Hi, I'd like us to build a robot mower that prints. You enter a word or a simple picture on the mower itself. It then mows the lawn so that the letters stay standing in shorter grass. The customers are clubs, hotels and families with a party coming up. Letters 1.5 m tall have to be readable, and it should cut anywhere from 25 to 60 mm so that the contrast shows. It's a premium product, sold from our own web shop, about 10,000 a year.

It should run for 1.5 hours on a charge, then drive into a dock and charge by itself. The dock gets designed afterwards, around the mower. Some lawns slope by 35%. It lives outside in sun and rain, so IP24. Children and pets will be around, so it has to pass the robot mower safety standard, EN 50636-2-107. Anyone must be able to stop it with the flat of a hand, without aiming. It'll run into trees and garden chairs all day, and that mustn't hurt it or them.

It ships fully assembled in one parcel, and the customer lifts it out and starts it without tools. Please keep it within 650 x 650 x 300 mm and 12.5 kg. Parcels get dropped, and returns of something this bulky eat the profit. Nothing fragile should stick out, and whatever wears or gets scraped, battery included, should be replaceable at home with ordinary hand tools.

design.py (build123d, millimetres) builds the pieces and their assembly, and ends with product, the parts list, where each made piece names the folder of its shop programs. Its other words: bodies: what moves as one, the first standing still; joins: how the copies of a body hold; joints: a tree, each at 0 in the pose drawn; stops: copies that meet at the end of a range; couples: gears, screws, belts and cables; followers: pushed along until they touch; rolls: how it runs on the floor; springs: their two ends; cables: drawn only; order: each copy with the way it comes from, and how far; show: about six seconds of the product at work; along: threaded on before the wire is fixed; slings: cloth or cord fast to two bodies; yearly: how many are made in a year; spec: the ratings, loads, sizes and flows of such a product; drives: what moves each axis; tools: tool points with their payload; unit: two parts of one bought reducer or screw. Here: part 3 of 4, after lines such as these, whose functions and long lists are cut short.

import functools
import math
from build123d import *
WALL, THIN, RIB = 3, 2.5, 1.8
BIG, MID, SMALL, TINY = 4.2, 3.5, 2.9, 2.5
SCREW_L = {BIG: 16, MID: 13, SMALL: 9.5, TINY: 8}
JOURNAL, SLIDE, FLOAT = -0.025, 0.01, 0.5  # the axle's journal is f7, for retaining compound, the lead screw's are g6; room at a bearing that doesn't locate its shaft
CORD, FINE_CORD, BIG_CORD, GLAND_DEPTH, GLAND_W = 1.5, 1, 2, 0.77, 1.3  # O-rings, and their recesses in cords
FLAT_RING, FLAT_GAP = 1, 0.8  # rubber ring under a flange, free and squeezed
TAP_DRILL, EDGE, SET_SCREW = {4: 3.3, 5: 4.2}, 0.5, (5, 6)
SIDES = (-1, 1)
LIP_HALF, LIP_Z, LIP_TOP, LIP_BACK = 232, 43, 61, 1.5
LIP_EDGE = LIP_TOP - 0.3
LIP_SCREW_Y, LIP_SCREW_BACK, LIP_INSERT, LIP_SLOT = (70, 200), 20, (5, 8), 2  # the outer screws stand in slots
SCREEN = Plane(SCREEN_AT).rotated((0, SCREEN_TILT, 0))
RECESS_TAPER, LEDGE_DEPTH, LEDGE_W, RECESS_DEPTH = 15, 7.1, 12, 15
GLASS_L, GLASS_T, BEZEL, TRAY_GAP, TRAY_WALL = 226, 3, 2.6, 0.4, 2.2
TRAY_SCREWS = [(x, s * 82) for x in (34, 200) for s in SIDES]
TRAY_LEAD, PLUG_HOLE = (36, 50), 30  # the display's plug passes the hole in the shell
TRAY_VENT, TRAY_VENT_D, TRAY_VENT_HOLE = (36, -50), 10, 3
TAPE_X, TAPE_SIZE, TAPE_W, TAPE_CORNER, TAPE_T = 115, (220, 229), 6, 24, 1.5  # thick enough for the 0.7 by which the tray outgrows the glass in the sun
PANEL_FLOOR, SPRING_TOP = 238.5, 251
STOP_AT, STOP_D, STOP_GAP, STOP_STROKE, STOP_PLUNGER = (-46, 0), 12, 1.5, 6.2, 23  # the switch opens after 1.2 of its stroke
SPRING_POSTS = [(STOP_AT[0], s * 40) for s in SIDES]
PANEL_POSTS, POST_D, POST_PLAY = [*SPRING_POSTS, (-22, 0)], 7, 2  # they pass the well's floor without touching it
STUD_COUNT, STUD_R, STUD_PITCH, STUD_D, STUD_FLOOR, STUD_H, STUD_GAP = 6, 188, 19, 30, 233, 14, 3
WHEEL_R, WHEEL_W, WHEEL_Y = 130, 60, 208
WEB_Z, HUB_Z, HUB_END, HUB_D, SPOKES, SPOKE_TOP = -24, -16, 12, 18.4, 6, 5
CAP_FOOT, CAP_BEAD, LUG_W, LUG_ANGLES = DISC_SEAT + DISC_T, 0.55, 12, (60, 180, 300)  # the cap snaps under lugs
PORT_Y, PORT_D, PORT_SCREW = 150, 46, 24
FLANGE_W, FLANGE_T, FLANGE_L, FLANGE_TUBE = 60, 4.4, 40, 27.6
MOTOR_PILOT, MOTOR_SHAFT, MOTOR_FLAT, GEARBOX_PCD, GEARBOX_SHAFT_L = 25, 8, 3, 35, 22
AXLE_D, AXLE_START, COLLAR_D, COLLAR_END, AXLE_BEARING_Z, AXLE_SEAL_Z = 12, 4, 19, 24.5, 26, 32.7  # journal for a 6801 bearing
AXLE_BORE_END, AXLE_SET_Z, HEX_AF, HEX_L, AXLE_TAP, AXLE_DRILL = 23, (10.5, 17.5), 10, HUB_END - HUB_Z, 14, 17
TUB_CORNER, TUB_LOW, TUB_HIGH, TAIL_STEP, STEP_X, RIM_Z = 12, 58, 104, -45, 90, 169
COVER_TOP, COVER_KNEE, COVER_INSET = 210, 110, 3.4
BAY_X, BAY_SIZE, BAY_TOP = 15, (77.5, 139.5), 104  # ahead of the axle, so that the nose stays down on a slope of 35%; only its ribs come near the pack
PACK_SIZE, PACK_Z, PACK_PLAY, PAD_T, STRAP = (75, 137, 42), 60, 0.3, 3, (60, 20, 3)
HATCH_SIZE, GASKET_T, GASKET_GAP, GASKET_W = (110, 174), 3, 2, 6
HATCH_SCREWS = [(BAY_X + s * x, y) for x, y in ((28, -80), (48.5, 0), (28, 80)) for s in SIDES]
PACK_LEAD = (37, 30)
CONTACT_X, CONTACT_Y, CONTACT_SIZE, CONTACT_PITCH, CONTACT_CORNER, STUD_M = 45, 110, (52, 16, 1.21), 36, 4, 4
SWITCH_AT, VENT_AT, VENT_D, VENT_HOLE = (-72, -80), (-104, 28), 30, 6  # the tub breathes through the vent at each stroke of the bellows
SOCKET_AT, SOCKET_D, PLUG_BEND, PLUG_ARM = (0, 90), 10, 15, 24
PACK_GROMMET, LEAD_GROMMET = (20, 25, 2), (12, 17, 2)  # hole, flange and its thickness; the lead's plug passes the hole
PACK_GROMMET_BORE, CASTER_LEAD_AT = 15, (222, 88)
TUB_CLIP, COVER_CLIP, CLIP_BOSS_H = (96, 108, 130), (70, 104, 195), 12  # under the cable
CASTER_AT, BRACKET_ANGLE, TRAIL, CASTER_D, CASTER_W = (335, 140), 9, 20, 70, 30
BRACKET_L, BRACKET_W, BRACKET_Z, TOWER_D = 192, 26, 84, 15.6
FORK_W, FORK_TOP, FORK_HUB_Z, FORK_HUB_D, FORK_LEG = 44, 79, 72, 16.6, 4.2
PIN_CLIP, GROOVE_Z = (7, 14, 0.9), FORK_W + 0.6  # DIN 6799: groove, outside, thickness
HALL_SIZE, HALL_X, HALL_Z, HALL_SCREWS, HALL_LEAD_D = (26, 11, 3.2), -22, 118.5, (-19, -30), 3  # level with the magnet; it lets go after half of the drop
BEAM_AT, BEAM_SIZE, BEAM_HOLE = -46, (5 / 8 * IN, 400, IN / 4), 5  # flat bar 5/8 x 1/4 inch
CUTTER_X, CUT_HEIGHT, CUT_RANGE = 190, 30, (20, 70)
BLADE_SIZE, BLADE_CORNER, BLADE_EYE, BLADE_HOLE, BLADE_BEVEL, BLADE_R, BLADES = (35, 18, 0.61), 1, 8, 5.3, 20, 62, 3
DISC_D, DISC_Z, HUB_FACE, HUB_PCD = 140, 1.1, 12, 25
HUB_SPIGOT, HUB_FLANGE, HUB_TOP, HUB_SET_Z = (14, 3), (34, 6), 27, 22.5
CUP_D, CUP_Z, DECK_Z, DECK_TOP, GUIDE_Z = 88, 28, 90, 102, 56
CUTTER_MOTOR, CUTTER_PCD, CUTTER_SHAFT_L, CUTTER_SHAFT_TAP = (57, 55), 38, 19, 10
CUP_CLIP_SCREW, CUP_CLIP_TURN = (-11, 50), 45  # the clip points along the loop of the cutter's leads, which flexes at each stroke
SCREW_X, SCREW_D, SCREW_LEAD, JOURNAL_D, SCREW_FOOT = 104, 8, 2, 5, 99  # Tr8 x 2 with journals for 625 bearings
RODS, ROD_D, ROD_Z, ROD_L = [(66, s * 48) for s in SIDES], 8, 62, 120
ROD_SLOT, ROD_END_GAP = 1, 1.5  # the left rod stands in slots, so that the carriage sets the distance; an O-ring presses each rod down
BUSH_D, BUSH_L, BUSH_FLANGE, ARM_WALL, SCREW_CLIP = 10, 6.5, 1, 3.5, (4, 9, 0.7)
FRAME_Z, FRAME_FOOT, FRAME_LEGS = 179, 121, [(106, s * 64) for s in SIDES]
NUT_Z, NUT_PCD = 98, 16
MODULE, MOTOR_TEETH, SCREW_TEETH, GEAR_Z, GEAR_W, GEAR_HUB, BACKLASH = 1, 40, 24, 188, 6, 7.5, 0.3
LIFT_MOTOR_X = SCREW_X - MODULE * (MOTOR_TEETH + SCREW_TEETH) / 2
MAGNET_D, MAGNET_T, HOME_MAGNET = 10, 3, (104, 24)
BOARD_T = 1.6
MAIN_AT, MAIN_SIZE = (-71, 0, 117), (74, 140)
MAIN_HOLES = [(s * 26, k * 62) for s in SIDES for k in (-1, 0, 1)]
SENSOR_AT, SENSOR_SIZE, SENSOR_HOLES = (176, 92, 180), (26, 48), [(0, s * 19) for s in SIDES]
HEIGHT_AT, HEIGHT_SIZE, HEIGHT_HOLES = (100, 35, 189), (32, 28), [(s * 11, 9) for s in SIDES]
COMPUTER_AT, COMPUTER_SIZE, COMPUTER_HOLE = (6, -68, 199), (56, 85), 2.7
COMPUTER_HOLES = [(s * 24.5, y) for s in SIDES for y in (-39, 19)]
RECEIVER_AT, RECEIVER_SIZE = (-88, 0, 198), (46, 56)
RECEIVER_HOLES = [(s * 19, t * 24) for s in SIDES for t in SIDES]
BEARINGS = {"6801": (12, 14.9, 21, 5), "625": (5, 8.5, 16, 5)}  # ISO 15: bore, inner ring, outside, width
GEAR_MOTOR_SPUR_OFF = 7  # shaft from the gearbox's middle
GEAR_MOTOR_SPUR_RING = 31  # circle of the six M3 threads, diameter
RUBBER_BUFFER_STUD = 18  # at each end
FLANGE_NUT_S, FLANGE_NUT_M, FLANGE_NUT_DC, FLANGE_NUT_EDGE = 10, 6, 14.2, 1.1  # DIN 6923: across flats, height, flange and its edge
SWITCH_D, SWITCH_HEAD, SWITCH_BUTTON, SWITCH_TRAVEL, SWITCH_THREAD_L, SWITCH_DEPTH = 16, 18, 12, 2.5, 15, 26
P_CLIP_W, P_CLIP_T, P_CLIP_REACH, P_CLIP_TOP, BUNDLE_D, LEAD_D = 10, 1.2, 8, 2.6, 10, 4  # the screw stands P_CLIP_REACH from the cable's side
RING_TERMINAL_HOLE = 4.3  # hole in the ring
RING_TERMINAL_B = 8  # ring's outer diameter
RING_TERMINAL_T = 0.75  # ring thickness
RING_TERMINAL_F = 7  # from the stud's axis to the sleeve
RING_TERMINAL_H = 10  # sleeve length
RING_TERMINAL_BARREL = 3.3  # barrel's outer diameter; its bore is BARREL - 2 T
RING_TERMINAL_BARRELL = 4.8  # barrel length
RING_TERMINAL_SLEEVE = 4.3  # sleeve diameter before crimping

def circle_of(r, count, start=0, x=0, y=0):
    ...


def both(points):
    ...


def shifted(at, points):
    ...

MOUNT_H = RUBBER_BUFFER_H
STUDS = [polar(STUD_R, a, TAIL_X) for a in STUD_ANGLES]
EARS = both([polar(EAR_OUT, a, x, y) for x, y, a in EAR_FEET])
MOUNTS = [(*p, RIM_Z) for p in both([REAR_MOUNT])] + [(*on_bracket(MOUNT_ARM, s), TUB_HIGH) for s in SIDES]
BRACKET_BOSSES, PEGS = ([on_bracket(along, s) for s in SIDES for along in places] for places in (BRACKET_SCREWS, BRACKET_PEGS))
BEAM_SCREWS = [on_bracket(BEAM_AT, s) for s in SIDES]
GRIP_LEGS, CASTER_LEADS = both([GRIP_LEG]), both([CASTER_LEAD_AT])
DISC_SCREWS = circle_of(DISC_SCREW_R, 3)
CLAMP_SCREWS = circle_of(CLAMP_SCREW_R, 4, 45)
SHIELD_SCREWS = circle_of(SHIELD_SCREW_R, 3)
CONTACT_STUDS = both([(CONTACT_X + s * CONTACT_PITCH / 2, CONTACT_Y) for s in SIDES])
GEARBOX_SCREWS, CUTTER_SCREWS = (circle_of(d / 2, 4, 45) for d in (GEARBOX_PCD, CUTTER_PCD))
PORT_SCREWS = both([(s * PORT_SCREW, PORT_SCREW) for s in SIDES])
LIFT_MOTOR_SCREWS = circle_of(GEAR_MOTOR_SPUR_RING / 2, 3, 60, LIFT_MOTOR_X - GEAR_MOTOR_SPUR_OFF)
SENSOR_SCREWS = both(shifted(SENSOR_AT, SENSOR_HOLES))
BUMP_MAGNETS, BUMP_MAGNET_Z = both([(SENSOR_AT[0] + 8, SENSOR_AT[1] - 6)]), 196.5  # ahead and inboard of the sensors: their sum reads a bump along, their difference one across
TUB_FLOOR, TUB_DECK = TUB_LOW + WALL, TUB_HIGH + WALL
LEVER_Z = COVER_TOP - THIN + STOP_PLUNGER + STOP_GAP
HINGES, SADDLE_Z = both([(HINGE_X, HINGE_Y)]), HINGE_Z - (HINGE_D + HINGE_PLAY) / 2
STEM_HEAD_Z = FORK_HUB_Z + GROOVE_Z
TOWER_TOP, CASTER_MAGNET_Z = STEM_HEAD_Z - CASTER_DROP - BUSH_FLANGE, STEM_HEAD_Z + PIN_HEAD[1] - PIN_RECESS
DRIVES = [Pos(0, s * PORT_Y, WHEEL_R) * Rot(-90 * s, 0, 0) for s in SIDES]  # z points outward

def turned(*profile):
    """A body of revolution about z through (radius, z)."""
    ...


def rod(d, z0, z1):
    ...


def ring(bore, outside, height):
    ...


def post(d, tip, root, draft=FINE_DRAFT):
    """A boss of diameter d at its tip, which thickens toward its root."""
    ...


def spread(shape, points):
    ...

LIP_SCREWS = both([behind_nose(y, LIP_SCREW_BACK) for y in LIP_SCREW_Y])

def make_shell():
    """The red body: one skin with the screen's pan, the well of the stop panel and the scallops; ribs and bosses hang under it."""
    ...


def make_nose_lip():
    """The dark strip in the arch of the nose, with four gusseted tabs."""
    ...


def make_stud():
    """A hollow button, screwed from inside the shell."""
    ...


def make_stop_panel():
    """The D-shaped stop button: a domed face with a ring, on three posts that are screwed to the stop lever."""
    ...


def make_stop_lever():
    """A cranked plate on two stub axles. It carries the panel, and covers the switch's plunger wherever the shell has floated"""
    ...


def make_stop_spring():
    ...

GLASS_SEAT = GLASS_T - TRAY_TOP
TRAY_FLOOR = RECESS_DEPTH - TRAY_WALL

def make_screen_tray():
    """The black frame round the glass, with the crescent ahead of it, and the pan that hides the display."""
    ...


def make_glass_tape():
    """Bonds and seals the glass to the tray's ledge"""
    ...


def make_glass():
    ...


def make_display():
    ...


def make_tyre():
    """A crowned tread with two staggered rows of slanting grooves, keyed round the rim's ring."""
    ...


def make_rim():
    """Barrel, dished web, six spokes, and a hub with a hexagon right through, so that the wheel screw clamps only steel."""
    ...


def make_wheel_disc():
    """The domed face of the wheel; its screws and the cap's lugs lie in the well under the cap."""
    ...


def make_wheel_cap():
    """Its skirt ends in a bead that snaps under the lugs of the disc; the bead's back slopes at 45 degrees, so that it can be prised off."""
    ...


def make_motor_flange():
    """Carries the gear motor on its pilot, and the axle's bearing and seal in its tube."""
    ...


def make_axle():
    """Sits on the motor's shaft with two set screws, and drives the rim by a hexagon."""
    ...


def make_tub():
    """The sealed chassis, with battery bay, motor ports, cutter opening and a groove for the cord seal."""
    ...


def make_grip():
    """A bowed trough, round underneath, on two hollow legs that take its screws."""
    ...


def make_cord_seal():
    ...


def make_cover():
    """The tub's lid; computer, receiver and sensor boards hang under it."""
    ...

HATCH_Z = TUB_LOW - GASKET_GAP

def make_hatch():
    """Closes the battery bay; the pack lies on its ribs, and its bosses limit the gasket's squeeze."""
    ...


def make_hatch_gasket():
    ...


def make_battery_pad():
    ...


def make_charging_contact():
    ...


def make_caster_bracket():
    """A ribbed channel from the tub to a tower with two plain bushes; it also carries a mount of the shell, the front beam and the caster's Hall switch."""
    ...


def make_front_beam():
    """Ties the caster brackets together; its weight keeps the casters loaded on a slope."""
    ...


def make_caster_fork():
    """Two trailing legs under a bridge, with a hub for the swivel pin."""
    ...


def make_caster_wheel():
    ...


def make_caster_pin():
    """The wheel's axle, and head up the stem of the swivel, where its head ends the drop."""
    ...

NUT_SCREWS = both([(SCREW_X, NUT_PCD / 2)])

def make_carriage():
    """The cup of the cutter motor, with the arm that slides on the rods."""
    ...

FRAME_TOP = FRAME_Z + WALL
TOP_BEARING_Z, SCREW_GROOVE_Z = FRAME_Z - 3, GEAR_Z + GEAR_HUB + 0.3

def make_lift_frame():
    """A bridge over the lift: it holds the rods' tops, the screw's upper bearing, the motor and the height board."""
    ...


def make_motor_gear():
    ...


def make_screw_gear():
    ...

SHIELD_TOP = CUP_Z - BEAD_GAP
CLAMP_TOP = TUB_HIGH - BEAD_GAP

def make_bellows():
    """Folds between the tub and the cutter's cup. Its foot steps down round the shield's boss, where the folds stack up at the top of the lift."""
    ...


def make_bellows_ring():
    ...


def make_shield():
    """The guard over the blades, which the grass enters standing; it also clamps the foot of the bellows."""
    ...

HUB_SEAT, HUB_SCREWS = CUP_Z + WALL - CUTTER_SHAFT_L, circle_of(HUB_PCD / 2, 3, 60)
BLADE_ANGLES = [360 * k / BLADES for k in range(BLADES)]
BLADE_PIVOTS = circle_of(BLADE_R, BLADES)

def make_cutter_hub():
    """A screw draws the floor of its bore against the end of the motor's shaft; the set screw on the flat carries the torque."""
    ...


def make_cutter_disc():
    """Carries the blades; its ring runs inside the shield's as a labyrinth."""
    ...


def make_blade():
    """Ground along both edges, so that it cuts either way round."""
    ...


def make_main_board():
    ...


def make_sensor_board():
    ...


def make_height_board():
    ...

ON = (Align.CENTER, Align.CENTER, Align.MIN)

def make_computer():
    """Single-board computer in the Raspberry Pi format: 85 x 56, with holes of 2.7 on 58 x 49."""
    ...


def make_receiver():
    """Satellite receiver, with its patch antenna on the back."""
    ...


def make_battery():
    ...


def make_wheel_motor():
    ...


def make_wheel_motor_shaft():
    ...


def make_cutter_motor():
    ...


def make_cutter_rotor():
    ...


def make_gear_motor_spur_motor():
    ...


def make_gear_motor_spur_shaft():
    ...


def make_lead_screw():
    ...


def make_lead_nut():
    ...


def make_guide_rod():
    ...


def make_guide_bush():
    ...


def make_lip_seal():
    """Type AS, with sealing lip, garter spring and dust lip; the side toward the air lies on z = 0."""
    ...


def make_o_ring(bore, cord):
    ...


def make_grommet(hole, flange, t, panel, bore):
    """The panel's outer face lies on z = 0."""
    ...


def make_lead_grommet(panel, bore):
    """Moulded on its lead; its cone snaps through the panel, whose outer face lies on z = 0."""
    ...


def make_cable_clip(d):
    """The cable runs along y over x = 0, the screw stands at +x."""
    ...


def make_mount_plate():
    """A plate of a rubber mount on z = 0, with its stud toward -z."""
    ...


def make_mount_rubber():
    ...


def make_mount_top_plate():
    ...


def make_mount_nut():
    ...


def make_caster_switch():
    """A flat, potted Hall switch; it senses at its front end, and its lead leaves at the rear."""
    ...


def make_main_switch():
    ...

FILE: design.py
def make_main_switch_nut():
    """As it sits on a panel 2 thick."""
    return hexagon(SWITCH_HEAD, -5, -2) - rod(SWITCH_D + 0.08, -5, -2)


def make_stop_switch():
    """Its case seats on z = 0, with the threaded bush above it and two screw terminals below."""
    with BuildPart() as body:
        with Locations((0, 0, -24)):
            Box(17.5, 49, 24, align=ON)
        add([rod(STOP_D, 0, 13), *spread(rod(7, -28, -24), both([(0, 18)]))])
        add(rod(7.3, -STOP_STROKE - 0.5, 13), mode=Mode.SUBTRACT)
    return body.part


def make_display_socket():
    with BuildPart() as socket:
        add([rod(13, 0, 3), rod(SOCKET_D, -12, 0), rod(5, -15, -12)])
        add(rod(8, -4, 3), mode=Mode.SUBTRACT)
    return socket.part


def make_display_plug():
    """Its ring screws into the socket; the lead leaves along +x."""
    with BuildPart() as plug:
        add([rod(8, -3.5, 3), rod(10, 3, 7.5), rod(12.5, 7.5, PLUG_BEND), Pos(0, 0, PLUG_BEND) * Rot(0, 90, 0) * (rod(12, 0, 14) + post(8, PLUG_ARM, 14, 8))])
        with Locations((0, 0, PLUG_BEND + 1)):
            Box(13, 13, 11)
    return plug.part


def make_nut(d, flats, high, nylon=0):
    with BuildPart() as nut:
        add(hexagon(flats, 0, high))
        if nylon:
            add(turned((0, high), (0.47 * flats, high), (0.4 * flats, high + nylon), (0, high + nylon)))
        add(rod(d, 0, high + nylon), mode=Mode.SUBTRACT)
    return nut.part


def make_clinch_stud(length):
    r = STUD_M / 2
    return turned((0, 0), (r, 0), (r, length - 0.48), (r - 0.45, length), (0, length))


def hexagon(flats, z0, z1):
    with BuildPart() as bar:
        with BuildSketch(Plane.XY.offset(z0)):
            RegularPolygon(flats / 2, 6, major_radius=False)
        extrude(amount=z1 - z0)
    return bar.part


def make_ring_terminal_terminal():
    with BuildPart() as terminal:
        with BuildSketch():
            Circle(RING_TERMINAL_B / 2)
            with Locations((RING_TERMINAL_F / 2 - 0.1, 0)):
                Rectangle(RING_TERMINAL_F - 0.2, 0.85 * RING_TERMINAL_BARREL)  # the neck, which runs into the barrel
            Circle(RING_TERMINAL_HOLE / 2, mode=Mode.SUBTRACT)
        extrude(amount=RING_TERMINAL_T)
        with BuildSketch(Plane.YZ.offset(RING_TERMINAL_F - 0.8)):
            with Locations((0, RING_TERMINAL_BARREL / 2)):
                Circle(RING_TERMINAL_BARREL / 2)
                Circle(RING_TERMINAL_BARREL / 2 - RING_TERMINAL_T, mode=Mode.SUBTRACT)
        extrude(amount=RING_TERMINAL_BARRELL)
    return terminal.part


def make_ring_terminal_sleeve():
    with BuildPart() as sleeve:
        with BuildSketch(Plane.YZ.offset(RING_TERMINAL_F)):
            with Locations((0, RING_TERMINAL_BARREL / 2)):
                Circle(RING_TERMINAL_SLEEVE / 2)
                Circle(RING_TERMINAL_BARREL / 2 + 0.03, mode=Mode.SUBTRACT)
        extrude(amount=RING_TERMINAL_H)
        fillet(sleeve.edges().filter_by(GeomType.CIRCLE).group_by(Axis.X)[-1].sort_by(SortBy.RADIUS)[-1], 0.2)
    return sleeve.part


def make_insert(d, length):
    return turned((d / 2, -length), (d / 2 + 0.5, -length), (d / 2 + 0.5, 0), (d / 2, 0))


def make_inner_ring(size):
    bore, inner, _, width = BEARINGS[size]
    return ring(bore, inner, width)


def make_outer_ring(size):
    _, inner, outside, width = BEARINGS[size]
    return ring(inner + 0.5, outside, width)


def make_e_clip(groove, outside, t):
    with BuildPart() as clip:
        add(ring(groove, outside, t))
        with BuildSketch():
            Polygon(*[(x, s * w * groove) for x, s, w in ((0, -1, 0.43), (outside, -1, 0.46), (outside, 1, 0.46), (0, 1, 0.43))], align=None)
        extrude(amount=t, mode=Mode.SUBTRACT)
    return clip.part


def make_tapping_screw(d):
    length, head, high = SCREW_L[d], 1.9 * d, 0.83 * d
    with BuildPart() as screw:
        add(turned((0, -length), (0.1 * d, -length), (d / 2, 0.8 * d - length), (d / 2, 0), (head / 2, 0), (head / 2, 0.58 * high), (0.62 * d, high), (0, high)))
        with Locations((0, 0, high)):
            Box(d, 0.22 * d, high, mode=Mode.SUBTRACT)
            Box(0.22 * d, d, high, mode=Mode.SUBTRACT)
    return screw.part


def make_socket_screw(d, length, head, high, key, button=False):
    crest = [(head / 2, 0.15 * high), (0.45 * head, 0.4 * high), (0.65 * key, high)] if button else [(head / 2, 0.9 * high), (0.45 * head, high)]
    with BuildPart() as screw:
        add(turned((0, -length), (0.38 * d, -length), (d / 2, 0.12 * d - length), (d / 2, 0), (head / 2, 0), *crest, (0, high)))
        add(hexagon(key, 0.45 * high, high), mode=Mode.SUBTRACT)
    return screw.part


def make_set_screw():
    d, length = SET_SCREW
    return turned((0, -length), (0.38 * d, -length), (d / 2, 0.12 * d - length), (d / 2, 0), (0, 0)) - hexagon(d / 2, -2.3, 0)


def make_blade_screw():
    """Shoulder screw: its shoulder seats on the insert and leaves the blade free."""
    return turned((0, -DISC_Z - 6), (1.55, -DISC_Z - 6), (2, -DISC_Z - 5.5), (2, -DISC_Z), (2.5, -DISC_Z), (2.5, 0), (4.75, 0), (4.75, 1), (3, 2.2), (0, 2.2)) - hexagon(2.5, 0.7, 2.2)


# Sockets on the boards, from their middles
PLUGS = {
    "battery": (29, 44), "left wheel": (30, 19), "right wheel": (30, -19), "lift": (30, -45), "cutter": (11, 62), "cutter Hall": (-10, 64),
    "main switch": (14, -64), "charge": (2, -64), "height": (-12, -64), "computer": (-31, -46), "right sensor": (-31, -29), "stop": (-31, -13), "left sensor": (-31, 16),
    "left caster": (33, 5), "right caster": (33, -5),
}
SENSOR_PLUG, HEIGHT_PLUG, PLUG_H = (-8.5, 0), (0, 9), 8

FLIP = Rot(180, 0, 0)
UP, DOWN = (0, 0, 1), (0, 0, -1)
WHEELS = [drive * Pos(0, 0, WHEEL_Y - PORT_Y) for drive in DRIVES]
BRACKETS = [Pos(CASTER_AT[0], s * CASTER_AT[1], 0) * Rot(0, 0, s * BRACKET_ANGLE) for s in SIDES]
SWIVELS = [Pos(CASTER_AT[0], s * CASTER_AT[1], 0) for s in SIDES]
CASTER_AXLES = [swivel * Pos(-TRAIL, 0, CASTER_D / 2) * Rot(90 * s, 0, 0) for swivel, s in zip(SWIVELS, SIDES)]
CUTTER = Pos(CUTTER_X, 0, CUT_HEIGHT)
CUTTER_FACE = CUTTER * Pos(0, 0, CUP_Z + WALL) * FLIP
LIFT_MOTOR = Pos(LIFT_MOTOR_X, 0, FRAME_Z) * Rot(0, 0, -90)
STOP_SWITCH, MAIN_SWITCH = Pos(*STOP_AT, COVER_TOP - THIN), Pos(*SWITCH_AT, TUB_HIGH - FLAT_GAP) * FLIP
SOCKET = Pos(*SOCKET_AT, COVER_TOP + FLAT_GAP) * Rot(0, 0, -90)
MOUNT_FEET, MOUNT_UNDERSIDES = [Pos(*at) for at in MOUNTS], [Pos(x, y, z - WALL) * FLIP for x, y, z in MOUNTS]
CONTACT_Z = TUB_LOW - CONTACT_SIZE[2]
TERMINALS, PLAIN_STUDS = CONTACT_STUDS[:2], CONTACT_STUDS[2:]
TERMINAL_Z = TUB_FLOOR + 0.8 + 3.2  # over washer and nut
CASTER_PINS = [at * Pos(0, 0, STEM_HEAD_Z) * FLIP for at in SWIVELS] + [at * Pos(0, 0, -FORK_W / 2 - 0.07) for at in CASTER_AXLES]
CUP_CLIP = CUTTER * Pos(*CUP_CLIP_SCREW, DECK_TOP) * Rot(0, 0, CUP_CLIP_TURN) * Pos(-BUNDLE_D / 2 - P_CLIP_REACH, 0)
BUNDLE_CLIPS = [CUP_CLIP, Pos(*TUB_CLIP) * Rot(0, 0, 90)]
LEAD_CLIPS = [Pos(COVER_CLIP[0], s * COVER_CLIP[1], COVER_CLIP[2]) * Rot(0, 0, 90 * s) * FLIP for s in SIDES] + [Pos(TUB_CLIP[0], -TUB_CLIP[1], TUB_CLIP[2]) * Rot(0, 0, -90)]
CLIP_SCREWS = [at * Pos(d / 2 + P_CLIP_REACH, 0, P_CLIP_TOP) for clips, d in ((BUNDLE_CLIPS, BUNDLE_D), (LEAD_CLIPS, LEAD_D)) for at in clips]


def from_above(points, z):
    return [Pos(x, y, z) for x, y in points]


def from_below(points, z):
    return [Pos(x, y, z) * FLIP for x, y in points]


def radial(z):
    """A set screw that comes from +x and bears on the shaft's flat."""
    return Pos(MOTOR_FLAT + SET_SCREW[1], 0, z) * Rot(0, 90, 0)


if __name__ == "__main__":
    big, mid, small, tiny = (make_tapping_screw(d) for d in (BIG, MID, SMALL, TINY))
    m4_cap, m4_short = make_socket_screw(4, 10, 7, 4, 3), make_socket_screw(4, 8, 7.6, 2.2, 2.5, True)
    m3, m5 = make_socket_screw(3, 6, 5.5, 3, 2.5), make_socket_screw(5, 12, 9.5, 2.75, 3, True)
    m4_nut, m4_lock_nut, mount_nut = make_nut(4, 7, 3.2), make_nut(4, 7, 3.2, 1.8), make_mount_nut()
    stud, spring, magnet, set_screw = make_stud(), make_stop_spring(), rod(MAGNET_D, 0, MAGNET_T), make_set_screw()
    mount_insert, mount_foot, mount_rubber, mount_top, lip_insert = make_insert(6, 12), make_mount_plate(), make_mount_rubber(), make_mount_top_plate(), make_insert(*LIP_INSERT)
    wheel_motor, wheel_shaft, flange, axle, lip_seal, o_ring = make_wheel_motor(), make_wheel_motor_shaft(), make_motor_flange(), make_axle(), make_lip_seal(), make_o_ring(48, BIG_CORD)
    rim, tyre, disc, cap = make_rim(), make_tyre(), make_wheel_disc(), make_wheel_cap()
    inner, outer = ({size: make(size) for size in BEARINGS} for make in (make_inner_ring, make_outer_ring))
    bracket, fork, caster_wheel, pin, clip = make_caster_bracket(), make_caster_fork(), make_caster_wheel(), make_caster_pin(), make_e_clip(*PIN_CLIP)
    caster_switch, caster_grommet = make_caster_switch(), make_lead_grommet(WALL, HALL_LEAD_D)
    contact, terminal, sleeve, sensor_board = make_charging_contact(), make_ring_terminal_terminal(), make_ring_terminal_sleeve(), make_sensor_board()
    long_stud, short_stud, bundle_clip, lead_clip = make_clinch_stud(16), make_clinch_stud(12), make_cable_clip(BUNDLE_D), make_cable_clip(LEAD_D)
    guide_rod, bush, blade, blade_screw, blade_insert = make_guide_rod(), make_guide_bush(), make_blade(), make_blade_screw(), make_insert(4, 6)
    wheel_washer, wide_washer, m3_washer, m4_washer = ring(5.3, 15, 1), ring(3.7, 11, 0.8), ring(3.2, 7, 0.5), ring(4.3, 9, 0.8)
    contact_seal, screw_seal, rod_buffer = (make_o_ring(4, cord) for cord in (CORD, FINE_CORD, BIG_CORD))
    assembly = Compound(children=[
        Pos() * make_tub(),  # Tub-1
        Pos() * make_cord_seal(),  # Cord seal-1
        Pos() * make_cover(),  # Cover-1
        *[at * big for at in from_above(EARS, RIM_Z + THIN)],  # Cover screw
        Pos(BAY_X, 0, PACK_Z) * make_battery(),  # Battery-1
        Pos(BAY_X, 0, BAY_TOP - PAD_T) * make_battery_pad(),  # Battery pad-1
        Pos(*PACK_LEAD, BAY_TOP + WALL) * make_grommet(*PACK_GROMMET, WALL, PACK_GROMMET_BORE),  # Pack grommet-1
        Pos(BAY_X, 0, HATCH_Z - (GASKET_T - GASKET_GAP) / 2) * make_hatch_gasket(),  # Hatch gasket-1
        Pos() * make_hatch(),  # Hatch-1
        *[at * mid for at in from_below(HATCH_SCREWS, HATCH_Z - WALL)],  # Hatch screw
        Pos() * make_grip(),  # Grip-1
        *[at * big for at in from_below(GRIP_LEGS, TUB_HIGH - WALL)],  # Grip screw
        *[Pos(CONTACT_X, s * CONTACT_Y, CONTACT_Z) * contact for s in SIDES],  # Charging contact
        *[at * long_stud for at in from_above(TERMINALS, CONTACT_Z)],  # Terminal stud
        *[at * short_stud for at in from_above(PLAIN_STUDS, CONTACT_Z)],  # Contact stud
        *[at * contact_seal for at in from_above(CONTACT_STUDS, TUB_LOW + GLAND_DEPTH * CORD / 2)],  # Contact O-ring
        *[at * m4_washer for at in from_above(CONTACT_STUDS, TUB_FLOOR)],  # Contact washer
        *[at * m4_nut for at in from_above(TERMINALS, TUB_FLOOR + 0.8)],  # Terminal nut
        *[at * Rot(0, 0, 180) * terminal for at in from_above(TERMINALS, TERMINAL_Z)],  # Ring terminal

        *[at * Rot(0, 0, 180) * sleeve for at in from_above(TERMINALS, TERMINAL_Z)],  # Terminal sleeve
        *[at * m4_lock_nut for at in from_above(TERMINALS, TERMINAL_Z + RING_TERMINAL_T) + from_above(PLAIN_STUDS, TUB_FLOOR + 0.8)],  # Contact nut
        MAIN_SWITCH * make_main_switch(),  # Main switch-1
        MAIN_SWITCH * rod(SWITCH_BUTTON, -0.5, 2.3),  # Main switch button-1
        MAIN_SWITCH * Pos(0, 0, -(FLAT_RING + FLAT_GAP) / 2) * ring(SWITCH_D, SWITCH_HEAD + 1, FLAT_RING),  # Main switch seal-1
        MAIN_SWITCH * Pos(0, 0, 2 - WALL - FLAT_GAP) * make_main_switch_nut(),  # Main switch nut-1
        Pos(*VENT_AT, TUB_DECK) * rod(VENT_D, 0, 0.4),  # Vent-1
        Pos(*MAIN_AT) * make_main_board(),  # Main board-1
        *[at * small for at in from_above(shifted(MAIN_AT, MAIN_HOLES), MAIN_AT[2] + BOARD_T)],  # Main board screw
        STOP_SWITCH * make_stop_switch(),  # Stop switch-1
        STOP_SWITCH * rod(7.2, 0, STOP_PLUNGER),  # Stop switch button-1
        STOP_SWITCH * Pos(0, 0, GLAND_DEPTH * CORD / 2) * make_o_ring(STOP_D, CORD),  # Stop switch O-ring-1
        Pos(*STOP_AT, COVER_TOP) * make_nut(STOP_D, 17, 3),  # Stop switch nut-1
        SOCKET * make_display_socket(),  # Display socket-1
        SOCKET * Pos(0, 0, -(FLAT_RING + FLAT_GAP) / 2) * ring(SOCKET_D, 13, FLAT_RING),  # Socket seal-1
        Pos(*SOCKET_AT, COVER_TOP - THIN) * FLIP * make_nut(SOCKET_D, 12, 2.5),  # Socket nut-1
        SOCKET * make_display_plug(),  # Display plug-1
        *[at * bundle_clip for at in BUNDLE_CLIPS],  # Bundle clip
        *[at * lead_clip for at in LEAD_CLIPS],  # Lead clip
        *[at * wide_washer for at in CLIP_SCREWS],  # Clip washer
        *[at * Pos(0, 0, 0.8) * mid for at in CLIP_SCREWS],  # Clip screw
        Pos(*COMPUTER_AT) * Rot(0, 180, 0) * make_computer(),  # Computer-1
        Pos(*RECEIVER_AT) * FLIP * make_receiver(),  # Receiver-1
        *[at * sensor_board for at in from_below(both([SENSOR_AT[:2]]), SENSOR_AT[2])],  # Sensor board
        *[at * tiny for where, holes in ((COMPUTER_AT, COMPUTER_HOLES), (RECEIVER_AT, RECEIVER_HOLES)) for at in from_below(shifted(where, holes), where[2] - BOARD_T)],  # Module screw
        *[at * small for at in from_below(SENSOR_SCREWS, SENSOR_AT[2] - BOARD_T)],  # Sensor screw

        *[at * wheel_motor for at in DRIVES],  # Wheel motor
        *[at * wheel_shaft for at in DRIVES],  # Wheel motor shaft
        *[at * axle for at in DRIVES],  # Axle
        *[at * radial(z) * set_screw for at in DRIVES for z in AXLE_SET_Z],  # Axle set screw
        *[at * flange for at in DRIVES],  # Motor flange
        *[at * Pos(0, 0, AXLE_BEARING_Z) * inner["6801"] for at in DRIVES],  # Axle bearing inner
        *[at * Pos(0, 0, AXLE_BEARING_Z) * outer["6801"] for at in DRIVES],  # Axle bearing outer
        *[at * Pos(0, 0, FLANGE_L) * FLIP * lip_seal for at in DRIVES],  # Lip seal
        *[at * Pos(0, 0, GLAND_DEPTH * BIG_CORD / 2) * o_ring for at in DRIVES],  # Flange O-ring
        *[at * hole * screw_seal for at in DRIVES for hole in from_above(GEARBOX_SCREWS, GLAND_DEPTH * FINE_CORD / 2)],  # Gearbox O-ring
        *[at * hole * m4_cap for at in DRIVES for hole in from_above(GEARBOX_SCREWS, FLANGE_T)],  # Gearbox screw
        *[at * hole * big for at in DRIVES for hole in from_above(PORT_SCREWS, FLANGE_T)],  # Flange screw
        *[at * rim for at in WHEELS],  # Rim
        *[Pos(0, s * WHEEL_Y, WHEEL_R) * Rot(-90, 0, 0) * tyre for s in SIDES],  # Tyre
        *[at * Pos(0, 0, HUB_END) * wheel_washer for at in WHEELS],  # Wheel washer
        *[at * Pos(0, 0, HUB_END + 1) * m5 for at in WHEELS],  # Wheel screw
        *[at * disc for at in WHEELS],  # Wheel disc
        *[at * hole * mid for at in WHEELS for hole in from_above(DISC_SCREWS, CAP_FOOT)],  # Disc screw
        *[at * cap for at in WHEELS],  # Wheel cap

        *[at * bracket for at in BRACKETS],  # Caster bracket
        *[at * big for at in from_below(BRACKET_BOSSES, TUB_HIGH - WALL)],  # Bracket screw
        *[at * end * bush for at in SWIVELS for end in (Pos(0, 0, BRACKET_Z) * FLIP, Pos(0, 0, TOWER_TOP))],  # Swivel bush
        *[at * fork for at in SWIVELS],  # Caster fork
        *[at * caster_wheel for at in CASTER_AXLES],  # Caster wheel
        *[at * pin for at in CASTER_PINS],  # Caster pin
        *[at * Pos(0, 0, GROOVE_Z) * clip for at in CASTER_PINS],  # Caster clip
        *[at * Pos(0, 0, CASTER_MAGNET_Z) * magnet for at in SWIVELS],  # Caster magnet
        *[at * Pos(0, 0, HALL_Z) * caster_switch for at in BRACKETS],  # Caster switch
        *[at * Pos(x, 0, HALL_Z + HALL_SIZE[2]) * small for at in BRACKETS for x in HALL_SCREWS],  # Caster switch screw
        *[at * caster_grommet for at in from_below(CASTER_LEADS, TUB_HIGH)],  # Caster grommet
        Pos(BEAM_SCREWS[0][0], 0, TUB_HIGH) * make_front_beam(),  # Front beam-1
        *[at * big for at in from_above(BEAM_SCREWS, TUB_HIGH + BEAM_SIZE[2])],  # Beam screw

        *[at * guide_rod for at in from_above(RODS, ROD_Z)],  # Guide rod
        *[at * rod_buffer for at in from_above(RODS, ROD_Z + ROD_L + ROD_END_GAP / 2)],  # Rod O-ring
        Pos(SCREW_X, 0) * make_lead_screw(),  # Lead screw-1
        Pos(SCREW_X, 0, CUT_HEIGHT + NUT_Z) * make_lead_nut(),  # Lead nut-1
        *[at * small for at in from_above(NUT_SCREWS, CUT_HEIGHT + NUT_Z + 3.5)],  # Nut screw
        *[Pos(SCREW_X, 0, z) * inner["625"] for z in (SCREW_FOOT, TOP_BEARING_Z)],  # Screw bearing inner
        *[Pos(SCREW_X, 0, z) * outer["625"] for z in (SCREW_FOOT, TOP_BEARING_Z)],  # Screw bearing outer
        Pos() * make_lift_frame(),  # Lift frame-1
        *[at * big for at in from_above(FRAME_LEGS, FRAME_FOOT + WALL)],  # Frame screw
        LIFT_MOTOR * make_gear_motor_spur_motor(),  # Lift motor-1
        LIFT_MOTOR * make_gear_motor_spur_shaft(),  # Lift motor shaft-1
        *[at * m3_washer for at in from_above(LIFT_MOTOR_SCREWS, FRAME_TOP)],  # Lift motor washer
        *[at * m3 for at in from_above(LIFT_MOTOR_SCREWS, FRAME_TOP + 0.5)],  # Lift motor screw
        Pos(LIFT_MOTOR_X, 0, GEAR_Z) * make_motor_gear(),  # Motor gear-1
        Pos(SCREW_X, 0, GEAR_Z) * make_screw_gear(),  # Screw gear-1
        Pos(SCREW_X, 0, SCREW_GROOVE_Z) * make_e_clip(*SCREW_CLIP),  # Gear clip-1
        Pos(*HEIGHT_AT) * make_height_board(),  # Height board-1
        *[at * small for at in from_above(shifted(HEIGHT_AT, HEIGHT_HOLES), HEIGHT_AT[2] + BOARD_T)],  # Height board screw
        CUTTER * make_carriage(),  # Carriage-1
        *[at * bush for at in from_above(RODS, CUT_HEIGHT + DECK_TOP) + from_below(RODS, CUT_HEIGHT + GUIDE_Z)],  # Guide bush
        *[at * magnet for at in from_above([HOME_MAGNET], CUT_HEIGHT + DECK_TOP - MAGNET_T) + from_above(BUMP_MAGNETS, BUMP_MAGNET_Z)],  # Magnet
        CUTTER_FACE * make_cutter_motor(),  # Cutter motor-1
        CUTTER_FACE * make_cutter_rotor(),  # Cutter rotor-1
        CUTTER_FACE * Pos(0, 0, GLAND_DEPTH * BIG_CORD / 2) * o_ring,  # Cutter O-ring-1
        *[CUTTER * at * m4_cap for at in from_below(CUTTER_SCREWS, CUP_Z)],  # Cutter motor screw
        CUTTER * make_cutter_hub(),  # Cutter hub-1
        CUTTER * radial(HUB_SET_Z) * set_screw,  # Hub set screw-1
        CUTTER * Pos(0, 0, HUB_FACE - HUB_SPIGOT[1]) * FLIP * m4_cap,  # Hub end screw-1
        CUTTER * make_bellows(),  # Bellows-1
        Pos(CUTTER_X, 0) * make_bellows_ring(),  # Bellows ring-1
        *[at * mid for at in from_below(shifted((CUTTER_X, 0), CLAMP_SCREWS), CLAMP_TOP - THIN)],  # Ring screw
        CUTTER * make_shield(),  # Shield-1
        *[CUTTER * at * mid for at in from_below(SHIELD_SCREWS, SHIELD_TOP - WALL)],  # Shield screw
        CUTTER * make_cutter_disc(),  # Cutter disc-1
        *[CUTTER * at * m4_short for at in from_below(HUB_SCREWS, HUB_FACE - WALL)],  # Hub screw
        *[CUTTER * at * blade_insert for at in from_below(BLADE_PIVOTS, DISC_Z)],  # Blade insert
        *[CUTTER * Rot(0, 0, a) * Pos(BLADE_R, 0) * blade for a in BLADE_ANGLES],  # Blade
        *[CUTTER * at * blade_screw for at in from_below(BLADE_PIVOTS, 0)],  # Blade screw

        Pos() * make_shell(),  # Shell-1
        *[at * Pos(0, 0, MOUNT_H) * FLIP * mount_insert for at in MOUNT_FEET],  # Mount insert
        *[at * mount_foot for at in MOUNT_FEET],  # Mount foot
        *[at * mount_rubber for at in MOUNT_FEET],  # Mount rubber
        *[at * mount_top for at in MOUNT_FEET],  # Mount top
        *[at * mount_nut for at in MOUNT_UNDERSIDES],  # Mount nut
        Pos() * make_nose_lip(),  # Nose lip-1
        *[at * lip_insert for at in from_below(LIP_SCREWS, LIP_TOP)],  # Lip insert
        *[at * m5 for at in from_below(LIP_SCREWS, LIP_EDGE - THIN)],  # Lip screw
        *[at * stud for at in from_above(STUDS, STUD_FLOOR)],  # Stud
        *[at * small for at in from_below(STUDS, STUD_FLOOR - WALL + 0.2)],  # Stud screw
        Pos() * make_stop_panel(),  # Stop panel-1
        *[at * spring for at in from_above(SPRING_POSTS, PANEL_FLOOR)],  # Stop spring
        Pos() * make_stop_lever(),  # Stop lever-1
        *[at * mid for at in from_below(PANEL_POSTS, LEVER_Z)],  # Panel screw
        *[at * wide_washer for at in from_below(HINGES, SADDLE_Z)],  # Panel washer
        *[at * small for at in from_below(HINGES, SADDLE_Z - 0.8)],  # Hinge screw
        SCREEN.location * make_screen_tray(),  # Screen tray-1
        SCREEN.location * Pos(*TRAY_VENT, -TRAY_FLOOR) * rod(TRAY_VENT_D, 0, 0.4),  # Tray vent-1
        SCREEN.location * Pos(TAPE_X, 0, -GLASS_SEAT - TAPE_T) * make_glass_tape(),  # Glass tape-1
        SCREEN.location * make_glass(),  # Glass-1
        SCREEN.location * make_display(),  # Display-1
        SCREEN.location * Pos(*TRAY_LEAD, -RECESS_DEPTH) * FLIP * make_lead_grommet(TRAY_WALL, LEAD_D),  # Tray grommet-1
        *[SCREEN.location * at * small for at in from_below(TRAY_SCREWS, -RECESS_DEPTH - WALL)],  # Tray screw
    ])


def made(folder, material, finish, **more):
    return {"folder": folder, "material": material, "finish": finish, **more}


def unit(name, material, finish, grams, **more):
    return {"bought": name, "material": material, "finish": finish, "grams": grams, **more}


def thread(d, pitch, start, end, male=False):
    return {"male": male, "d": d, "pitch": pitch, "from": list(start), "to": list(end)}


def tapped(d, pitch, points, depth):
    return [thread(d, pitch, (x, y, 0), (x, y, -depth)) for x, y in points]


def each(name, first, last=None):
    return [f"{name}-{k}" for k in (range(1, first + 1) if last is None else range(first, last + 1))]


def put(copies, way=None, travel=40, **more):
    return {"put": [copies] if isinstance(copies, str) else copies, **({"from": list(way), "travel": travel} if way else {}), **more}


def group(name, *steps):
    return {"group": name, "steps": list(steps)}


def hinge(name, on, at, axis, **more):
    return {"name": name, "type": "hinge", "on": on, "moves": name, "at": list(at), "axis": list(axis), **more}


def slide(name, at, axis, travel, **more):
    return {"name": name, "type": "slide", "on": "chassis", "moves": name, "at": list(at), "axis": list(axis), "range": list(travel), **more}


def plug(name):
    """The end of a lead in its socket on the main board."""
    return ["chassis", [*shifted(MAIN_AT, [PLUGS[name]])[0], MAIN_AT[2] + BOARD_T + PLUG_H], list(DOWN)]


def lead(d, colour, *points):
    return {"d": d, "finish": f"{colour} rubber", "through": [p if isinstance(p[0], str) else ["chassis", list(p[0]), list(p[1])] for p in points]}


def wheel_drive_steps(k, out, back):
    """The flange's bearing slides onto the axle, whose seat is wetted with retaining compound; the lip seal goes in afterwards."""
    return [
        group(f"flange {k}", put(f"Motor flange-{k}"), put([f"Axle bearing inner-{k}", f"Axle bearing outer-{k}"], back), put([f"Flange O-ring-{k}", *each("Gearbox O-ring", 4 * k - 3, 4 * k)], back, 15)),
        group(f"drive {k}", put([f"Wheel motor-{k}", f"Wheel motor shaft-{k}"]), put(f"Axle-{k}", out, 25), put(each("Axle set screw", 2 * k - 1, 2 * k), AHEAD, 20),
              put(f"@flange {k}", out, 80), put(each("Gearbox screw", 4 * k - 3, 4 * k), out, 50), put(f"Lip seal-{k}", out, 45)),
        put(f"@drive {k}", out, 150), put(each("Flange screw", 4 * k - 3, 4 * k), out, 50),
    ]


def wheel_steps(k, out):
    return [
        group(f"wheel {k}", put(f"Rim-{k}"), put(f"Tyre-{k}", in_place="poured")), put(f"@wheel {k}", out, 50), put(f"Wheel washer-{k}", out), put(f"Wheel screw-{k}", out),
        put(f"Wheel disc-{k}", out), put(each("Disc screw", 3 * k - 2, 3 * k), out), put(f"Wheel cap-{k}", out),
    ]


def caster_steps(k, out):
    low, high = 2 * k - 1, 2 * k
    return [
        group(f"stem {k}", put(f"Caster pin-{k}"), put(f"Caster magnet-{k}", UP, 10)),
        group(f"caster {k}", put(f"Caster bracket-{k}"), put(f"Swivel bush-{low}", DOWN, 15), put(f"Swivel bush-{high}", UP, 15), put(f"@stem {k}", UP, 60),
              put(f"Caster fork-{k}", DOWN, 20), put(f"Caster clip-{k}", ASTERN, 45), put(f"Caster wheel-{k}", DOWN, 50), put(f"Caster pin-{k + 2}", out, 55), put(f"Caster clip-{k + 2}", ASTERN, 20),
              put(f"Caster switch-{k}", UP, 10), put(each("Caster switch screw", low, high), UP, 15)),
        put(f"@caster {k}", DOWN, 30), put(each("Bracket screw", low, high), DOWN), put(f"Caster grommet-{k}", DOWN, 15),
    ]


AHEAD, ASTERN, LEFT, RIGHT = (1, 0, 0), (-1, 0, 0), (0, 1, 0), (0, -1, 0)
OFF_SCREEN, INTO_SCREEN = tuple(SCREEN.z_dir), tuple(-SCREEN.z_dir)
HANDS = ((1, "right", -1), (2, "left", 1))
LIFT_RANGE = [h - CUT_HEIGHT for h in CUT_RANGE]
LIFT_RPM = 600 * MOTOR_TEETH / SCREW_TEETH
WHEEL_MOTOR = "planetary gear motor 42 mm, 24 V, 169:1, 35 rpm, 5 N m, 1.7 A, Hall encoder, 4 x M4 on 35"
LIFT_GEARMOTOR = "gear motor 37 mm, 24 V, 600 rpm, 0.06 N m, encoder"
CUTTER_BLDC = "brushless motor 57 x 55, 24 V, 2850 rpm, 0.2 N m, 3 A, Hall sensors, sealed bearings, shaft tapped M4"
LEAD_SCREW = "lead screw Tr8 x 2 with machined ends and flanged nut"
MOUNT = "rubber buffer mount 20 x 30 M6, two studs 18 mm"
STOP_PUSH = "sealed plunger limit switch on an M12 x 1 bush, normally closed, 6 A, 1.2 mm pretravel, 5 mm overtravel, IP67"
MAIN_PUSH = "panel push button 16 mm, latching, flush, 3 A"
SEALED_SOCKET, TERMINAL = "sealed four-way socket for an M8 plug, with nut, 3 A, IP67", "crimp ring terminal M4, red, 0.5-1.5 mm2"
WIDE_WASHER = unit("large or penny washer ISO7093 M3.5, 11 x 0.8", "stainless steel 304", "stainless steel", 0.5)
BUSH = unit("flanged plain bush 8 x 10 x 7.5, flange 15, plastic", "filled pa6 with solid lubricant", "dark grey plastic", 0.45)
GREY, BLACK, WHITE = "#3a3c40 plastic", "#1b1b1d plastic", "#d5d9e6 plastic"
BUNDLE_Z = P_CLIP_T + BUNDLE_D / 2
DISPLAY_SOCKET = SCREEN.from_local_coords((*TRAY_LEAD, -GLASS_SEAT - 3.5))

product = {
    "name": "Robot mower",
    "yearly": 10000,
    "pieces": {
        # All PP and PC that sees daylight is a UV-stabilised grade
        "Shell": made("shell", "ASA", "#b23a48 paint"),  # painted outside only
        "Nose lip": made("nose_lip", "PP", "#2b2730 plastic"),
        "Stud": made("stud", "ASA", "#77777f plastic"),
        "Stop panel": made("stop_panel", "PC", "#272727 plastic"),
        "Stop lever": made("stop_lever", "PA6-GF30", BLACK),
        "Stop spring": made("stop_spring", "stainless steel 304", "stainless steel"),
        "Screen tray": made("screen_tray", "ASA", BLACK),
        "Glass tape": made("glass_tape", "foam", "black foam"),  # closed-cell acrylic foam, adhesive on both faces
        "Tub": made("tub", "PP-GF30", GREY),
        "Cover": made("cover", "PP-GF30", GREY),
        "Hatch": made("hatch", "PP-GF30", GREY),
        "Grip": made("grip", "PP-GF30", GREY),
        "Hatch gasket": made("hatch_gasket", "foam", "black foam"),  # closed-cell EPDM sponge
        "Battery pad": made("battery_pad", "foam", "dark grey foam"),
        "Charging contact": made("charging_contact", "brass C260", "nickel"),
        "Motor flange": made("motor_flange", "PA6-GF30", BLACK),
        "Axle": made("axle", "stainless steel 303", "stainless steel"),
        "Rim": made("rim", "PP-GF30", WHITE),
        "Tyre": made("tyre", "TPE", "black rubber"),
        "Wheel disc": made("wheel_disc", "ASA", "#bfc5d6 plastic"),
        "Wheel cap": made("wheel_cap", "PP", "#38382f plastic"),
        "Caster bracket": made("caster_bracket", "PA6-GF30", BLACK),
        "Caster fork": made("caster_fork", "PA6-GF30", BLACK),
        "Caster wheel": made("caster_wheel", "PA6", BLACK),
        "Caster pin": made("caster_pin", "stainless steel 304", "stainless steel"),
        "Front beam": made("front_beam", "mild steel S235", "zinc steel"),
        "Carriage": made("carriage", "PA6-GF30", BLACK),
        "Lift frame": made("lift_frame", "PA6-GF30", BLACK),
        "Motor gear": made("motor_gear", "acetal (POM)", "white plastic"),
        "Screw gear": made("screw_gear", "PA6", "#e6dfc8 plastic"),
        "Bellows": made("bellows", "rubber EPDM", "black rubber"),
        "Bellows ring": made("bellows_ring", "PP-GF30", GREY),
        "Shield": made("shield", "PP-GF30", BLACK),
        "Cutter hub": made("cutter_hub", "aluminium 6061-T6", "aluminium"),
        "Cutter disc": made("cutter_disc", "PA6-GF30", GREY),
        "Blade": made("blade", "stainless steel 420", "stainless steel"),
        "Main board": made("main_board", "FR4", "green"),
        "Sensor board": made("sensor_board", "FR4", "green"),
        "Height board": made("height_board", "FR4", "green"),
        "Glass": unit("toughened cover glass 3 mm, black border, with touch film", "glass", "#34363c plastic", 380),
        "Display": unit("8 inch daylight display with its own serial controller, 5 V 4 W", "glass and steel", "steel", 200),
        "Computer": unit("single-board computer 85 x 56, 5 V 3 W", "FR4", "green", 46),
        "Receiver": unit("RTK satellite receiver with patch antenna, 5 V 0.6 W", "FR4 and ceramic", "blue plastic", 42),
        "Battery": unit("lithium-ion battery pack 7S2P 18650, 25.2 V 5 Ah 15 A, with protection board, thermistor, socket and pull strap", "lithium-ion cells in a PP case", "blue plastic", 750),
        "Wheel motor": unit(WHEEL_MOTOR, "steel and zinc", "steel", 702, threads=tapped(4, 0.7, circle_of(GEARBOX_PCD / 2, 4, 45), 8)),
        "Wheel motor shaft": unit(WHEEL_MOTOR, "steel C45", "steel", 12),
        "Cutter motor": unit(CUTTER_BLDC, "steel and aluminium", "aluminium", 490, threads=tapped(4, 0.7, circle_of(CUTTER_PCD / 2, 4, 45), 8)),
        "Cutter rotor": unit(CUTTER_BLDC, "stainless steel 420", "steel", 18, threads=[thread(4, 0.7, (0, 0, CUTTER_SHAFT_L), (0, 0, CUTTER_SHAFT_L - CUTTER_SHAFT_TAP))]),
        "Lift motor": unit(LIFT_GEARMOTOR, "steel", "zinc steel", 165, threads=tapped(3, 0.5, circle_of(GEAR_MOTOR_SPUR_RING / 2, 6, 30, 0, -GEAR_MOTOR_SPUR_OFF), 3)),
        "Lift motor shaft": unit(LIFT_GEARMOTOR, "steel", "steel", 7),
        "Lead screw": unit(LEAD_SCREW, "stainless steel 304", "rolled steel", 28, threads=[thread(SCREW_D, SCREW_LEAD, (0, 0, TUB_HIGH), (0, 0, TOP_BEARING_Z - FLOAT), True)]),
        "Lead nut": unit(LEAD_SCREW, "brass", "brass", 14, threads=[thread(SCREW_D, SCREW_LEAD, (0, 0, -10), (0, 0, 5))]),
        "Guide rod": unit("hardened and ground stainless shaft 8 h6 x 120", "stainless steel 420", "stainless steel", 47),
        "Guide bush": BUSH,
        "Swivel bush": BUSH,
        "Caster switch": unit("flat Hall switch 26 x 11 x 3.2, unipolar, on at 8 mT, 2.7 to 24 V, open collector, IP67, with lead and plug", "PA6-GF30, potted", "black plastic", 2),
        "Caster grommet": unit("rubber grommet for a 12 mm hole, 3 mm panel, moulded on the Hall switch's lead", "rubber EPDM", "black rubber", 1.3),
        "Lip seal": unit("rotary shaft seal 12 x 22 x 7, type AS, nbr", "rubber", "black rubber", 4.1),
        "Cord seal": unit("silicone sealing cord 4.5 mm, 40 Shore A, joined to a ring", "silicone", "white rubber", 22),
        "Pack grommet": unit("rubber grommet for a 20 mm hole, 20 x 15, 3 mm panel", "rubber", "black rubber", 2.17),
        "Tray grommet": unit("rubber grommet for a 12 mm hole, 2.2 mm panel, moulded on the display's lead", "rubber EPDM", "black rubber", 1.2),
        "Tray vent": unit("self-adhesive pressure vent 10 mm, ePTFE membrane on a PET carrier, IP67", "PET", "white plastic", 0.03),
        "Vent": unit("weldable vent for air and sound 30 mm, water-repellent woven mesh of 160 rayl on a PP carrier, IP54", "PP", "white plastic", 0.25),
        "Mount foot": unit(MOUNT, "zinc steel", "zinc steel", 8.6, threads=[thread(6, 1, (0, 0, 0), (0, 0, -RUBBER_BUFFER_STUD), True)]),
        "Mount rubber": unit(MOUNT, "rubber, 55 shore a", "black", 9.1, flexible=True),
        "Mount top": unit(MOUNT, "zinc steel", "zinc steel", 8.6, threads=[thread(6, 1, (0, 0, MOUNT_H), (0, 0, MOUNT_H + RUBBER_BUFFER_STUD), True)]),
        "Mount nut": unit("flange nut M6, smooth, class 8, zinc plated, DIN 6923", "steel, class 8", "zinc steel", 3.8, threads=[thread(6, 1, (0, 0, 0), (0, 0, FLANGE_NUT_M))]),
        "Stop switch": unit(STOP_PUSH, "phenolic and nickel brass", "black plastic", 38, threads=[thread(STOP_D, 1, (0, 0, 0), (0, 0, 13), True)]),
        "Stop switch button": unit(STOP_PUSH, "stainless steel 304", "stainless steel", 6),
        "Stop switch nut": unit(STOP_PUSH, "nickel brass", "nickel", 3.4, threads=[thread(STOP_D, 1, (0, 0, 0), (0, 0, 3))]),
        "Main switch": unit(MAIN_PUSH, "stainless steel 304", "stainless steel", 13.7, threads=[thread(SWITCH_D, 1, (0, 0, 0), (0, 0, -SWITCH_THREAD_L), True)]),
        "Main switch button": unit(MAIN_PUSH, "stainless steel 304", "stainless steel", 2.3),
        "Main switch nut": unit(MAIN_PUSH, "nickel brass", "nickel", 2.4, threads=[thread(SWITCH_D, 1, (0, 0, -2), (0, 0, -5))]),
        "Main switch seal": unit("flat rubber seal 16 x 19 x 1, EPDM, as supplied with the button", "rubber EPDM", "black rubber", 0.1),
        "Display socket": unit(SEALED_SOCKET, "nickel brass", "nickel", 6.3, threads=[thread(SOCKET_D, 0.75, (0, 0, 0), (0, 0, -12), True), thread(8, 1, (0, 0, 3), (0, 0, -4))]),
        "Socket nut": unit(SEALED_SOCKET, "nickel brass", "nickel", 1, threads=[thread(SOCKET_D, 0.75, (0, 0, 0), (0, 0, 2.5))]),
        "Socket seal": unit("flat rubber seal 10 x 13 x 1, EPDM, as supplied with the socket", "rubber EPDM", "black rubber", 0.06),
        # Only the plug's ring turns as it is screwed in
        "Display plug": unit("moulded angled M8 plug on the display's lead, four pins, 3 A, IP67", "TPU and nickel brass", "black plastic", 7, threads=[thread(8, 1, (0, 0, 3), (0, 0, -3.5), True)]),
        "Bundle clip": unit("nylon P-clip 10 mm, 10 wide, M4, black", "pa6", "black plastic", 0.85, flexible=True),
        "Lead clip": unit("nylon P-clip 4 mm, 10 wide, M4, black", "pa6", "black plastic", 0.55, flexible=True),
        "Ring terminal": unit(TERMINAL, "copper, tinned", "tin", 0.56),
        "Terminal sleeve": unit(TERMINAL, "pvc", "red plastic", 0.08),
        "Blade screw": unit("blade shoulder screw M4 x 6, shoulder 5 x 1.1", "stainless steel 304", "stainless steel", 1.5, threads=[thread(4, 0.7, (0, 0, -DISC_Z), (0, 0, -DISC_Z - 6), True)]),
        "Wheel washer": unit("large or penny washer ISO7093 M5, 15 x 1", "stainless steel 304", "stainless steel", 1.2),
        "Panel washer": WIDE_WASHER,
        "Clip washer": WIDE_WASHER,
        # Metric screws, and the nuts and studs of the mounts, are set with a thread lock that is safe on plastics.
        **{name: {"bought": size, "finish": "stainless steel"} for size, names in {
            f"TAPPING {BIG}x{SCREW_L[BIG]}": ("Cover screw", "Flange screw", "Bracket screw", "Beam screw", "Frame screw", "Grip screw"),
            f"TAPPING {MID}x{SCREW_L[MID]}": ("Hatch screw", "Disc screw", "Ring screw", "Shield screw", "Panel screw", "Clip screw"),
            f"TAPPING {SMALL}x{SCREW_L[SMALL]}": ("Main board screw", "Sensor screw", "Nut screw", "Height board screw", "Stud screw", "Tray screw", "Hinge screw", "Caster switch screw"),
            f"TAPPING {TINY}x{SCREW_L[TINY]}": ("Module screw",),
            "ISO4762 M4x10": ("Gearbox screw", "Cutter motor screw", "Hub end screw"), "ISO4762 M3x6": ("Lift motor screw",), "ISO4026 M5x6": ("Axle set screw", "Hub set screw"),
            "ISO7380 M4x8": ("Hub screw",), "ISO7380 M5x12": ("Wheel screw", "Lip screw"), "STUD M4x16": ("Terminal stud",), "STUD M4x12": ("Contact stud",),
            "ISO4032 M4": ("Terminal nut",), "ISO10511 M4": ("Contact nut",),
            "ISO7089 M3": ("Lift motor washer",), "ISO7089 M4": ("Contact washer",),
            f"DIN6799 {PIN_CLIP[0]}": ("Caster clip",), f"DIN6799 {SCREW_CLIP[0]}": ("Gear clip",),
        }.items() for name in names},
        **{f"{name} bearing {part}": unit(f"sealed ball bearing {size}-2RS", "bearing steel 100Cr6", "steel", grams)
           for name, size, masses in (("Axle", "6801", (2.2, 4)), ("Screw", "625", (1.4, 3.4))) for part, grams in zip(("inner", "outer"), masses)},
        **{f"{name} O-ring": {"bought": f"ORING {d}x{cord}"}
           for name, d, cord in (("Flange", 48, BIG_CORD), ("Cutter", 48, BIG_CORD), ("Stop switch", STOP_D, CORD), ("Contact", STUD_M, CORD), ("Gearbox", 4, FINE_CORD), ("Rod", 4, BIG_CORD))},
        **{name: {"bought": f"MAGNET {MAGNET_D}x{MAGNET_T}"} for name in ("Magnet", "Caster magnet")},
        "Mount insert": {"bought": "INSERT M6x12"},
        "Lip insert": {"bought": "INSERT M5x8"},
        "Blade insert": {"bought": "INSERT M4x6"},
    },
    "bodies": {
        "chassis": ["Tub-1"],  # with the shell, though that floats up to 10 mm on its rubber mounts when it bumps
        **{f"{hand} wheel": [f"{name}-{k}" for name in ("Wheel motor shaft", "Axle", "Axle bearing inner", "Rim", "Tyre", "Wheel washer", "Wheel screw", "Wheel disc", "Wheel cap")]
           + each("Axle set screw", 2 * k - 1, 2 * k) + each("Disc screw", 3 * k - 2, 3 * k) for k, hand, _ in HANDS},
        **{f"{hand} swivel": [f"{name}-{n}" for name in ("Caster pin", "Caster clip") for n in (k, k + 2)] + [f"Caster fork-{k}", f"Caster magnet-{k}"] for k, hand, _ in HANDS},
        **{f"{hand} caster": [f"Caster wheel-{k}"] for k, hand, _ in HANDS},
        "lift": ["Carriage-1", "Lead nut-1", "Magnet-1", "Cutter motor-1", "Cutter O-ring-1", "Shield-1", "Bellows-1", "Bundle clip-1", "Clip washer-1", "Clip screw-1",
                 *each("Nut screw", 2), *each("Guide bush", 4), *each("Cutter motor screw", 4), *each("Shield screw", 3)],
        "lift screw": ["Lead screw-1", "Screw gear-1", "Gear clip-1", *each("Screw bearing inner", 2)],
        "lift motor": ["Lift motor shaft-1", "Motor gear-1"],
        "spindle": ["Cutter rotor-1", "Cutter hub-1", "Hub set screw-1", "Hub end screw-1", "Cutter disc-1", *each("Hub screw", 3), *each("Blade insert", BLADES), *each("Blade screw", BLADES)],
        **{f"blade {k}": [f"Blade-{k}"] for k in range(1, BLADES + 1)},
        "stop panel": ["Stop panel-1", "Stop lever-1", *each("Panel screw", len(PANEL_POSTS))],
        "stop switch": ["Stop switch button-1"],
        "main switch": ["Main switch button-1"],
    },

    "joins": [
        # Caster pins and gears are only a push fit in their mouldings: heads, clips and the cover keep them, and flats carry the torque
        *[[f"{a}-{k}", f"{b}-{k}", how] for k in (1, 2) for a, b, how in (
            ("Axle bearing outer", "Motor flange", "press"), ("Axle bearing inner", "Axle", "glue"), ("Lip seal", "Motor flange", "press"), ("Tyre", "Rim", "overmould"),
            ("Wheel cap", "Wheel disc", "snap"), ("Caster pin", "Caster fork", "press"), ("Caster magnet", "Caster pin", "glue"))],
        *[[f"Caster pin-{k + 2}", f"Caster fork-{k}", "press"] for k in (1, 2)],
        *[[f"Caster clip-{k}", f"Caster pin-{k}", "snap"] for k in range(1, 5)], ["Gear clip-1", "Lead screw-1", "snap"],
        *[[f"Swivel bush-{n}", f"Caster bracket-{(n + 1) // 2}", "press"] for n in range(1, 5)],
        ["Screw gear-1", "Lead screw-1", "press"],
        ["Screw bearing outer-1", "Tub-1", "press"], ["Screw bearing outer-2", "Lift frame-1", "press"], ["Motor gear-1", "Lift motor shaft-1", "press"],
        *[[f"{name} stud-{k}", f"Charging contact-{k}", "press"] for name in ("Terminal", "Contact") for k in (1, 2)],
        # The knurled inserts are melted into their bosses
        *[[copy, "Shell-1", "press"] for copy in each("Mount insert", 4) + each("Lip insert", 4)],
        *[[copy, "Cutter disc-1", "press"] for copy in each("Blade insert", BLADES)],
        ["Vent-1", "Tub-1", "weld"],  # by ultrasound
        *[[copy, "Carriage-1", "glue"] for copy in each("Guide bush", 4)],  # set on a jig of two rods
        ["Tray vent-1", "Screen tray-1", "glue"], ["Glass tape-1", "Screen tray-1", "glue"], ["Glass-1", "Glass tape-1", "glue"], ["Display-1", "Glass-1", "glue"],
        ["Magnet-1", "Carriage-1", "glue"], ["Magnet-2", "Shell-1", "glue"], ["Magnet-3", "Shell-1", "glue"],
    ],
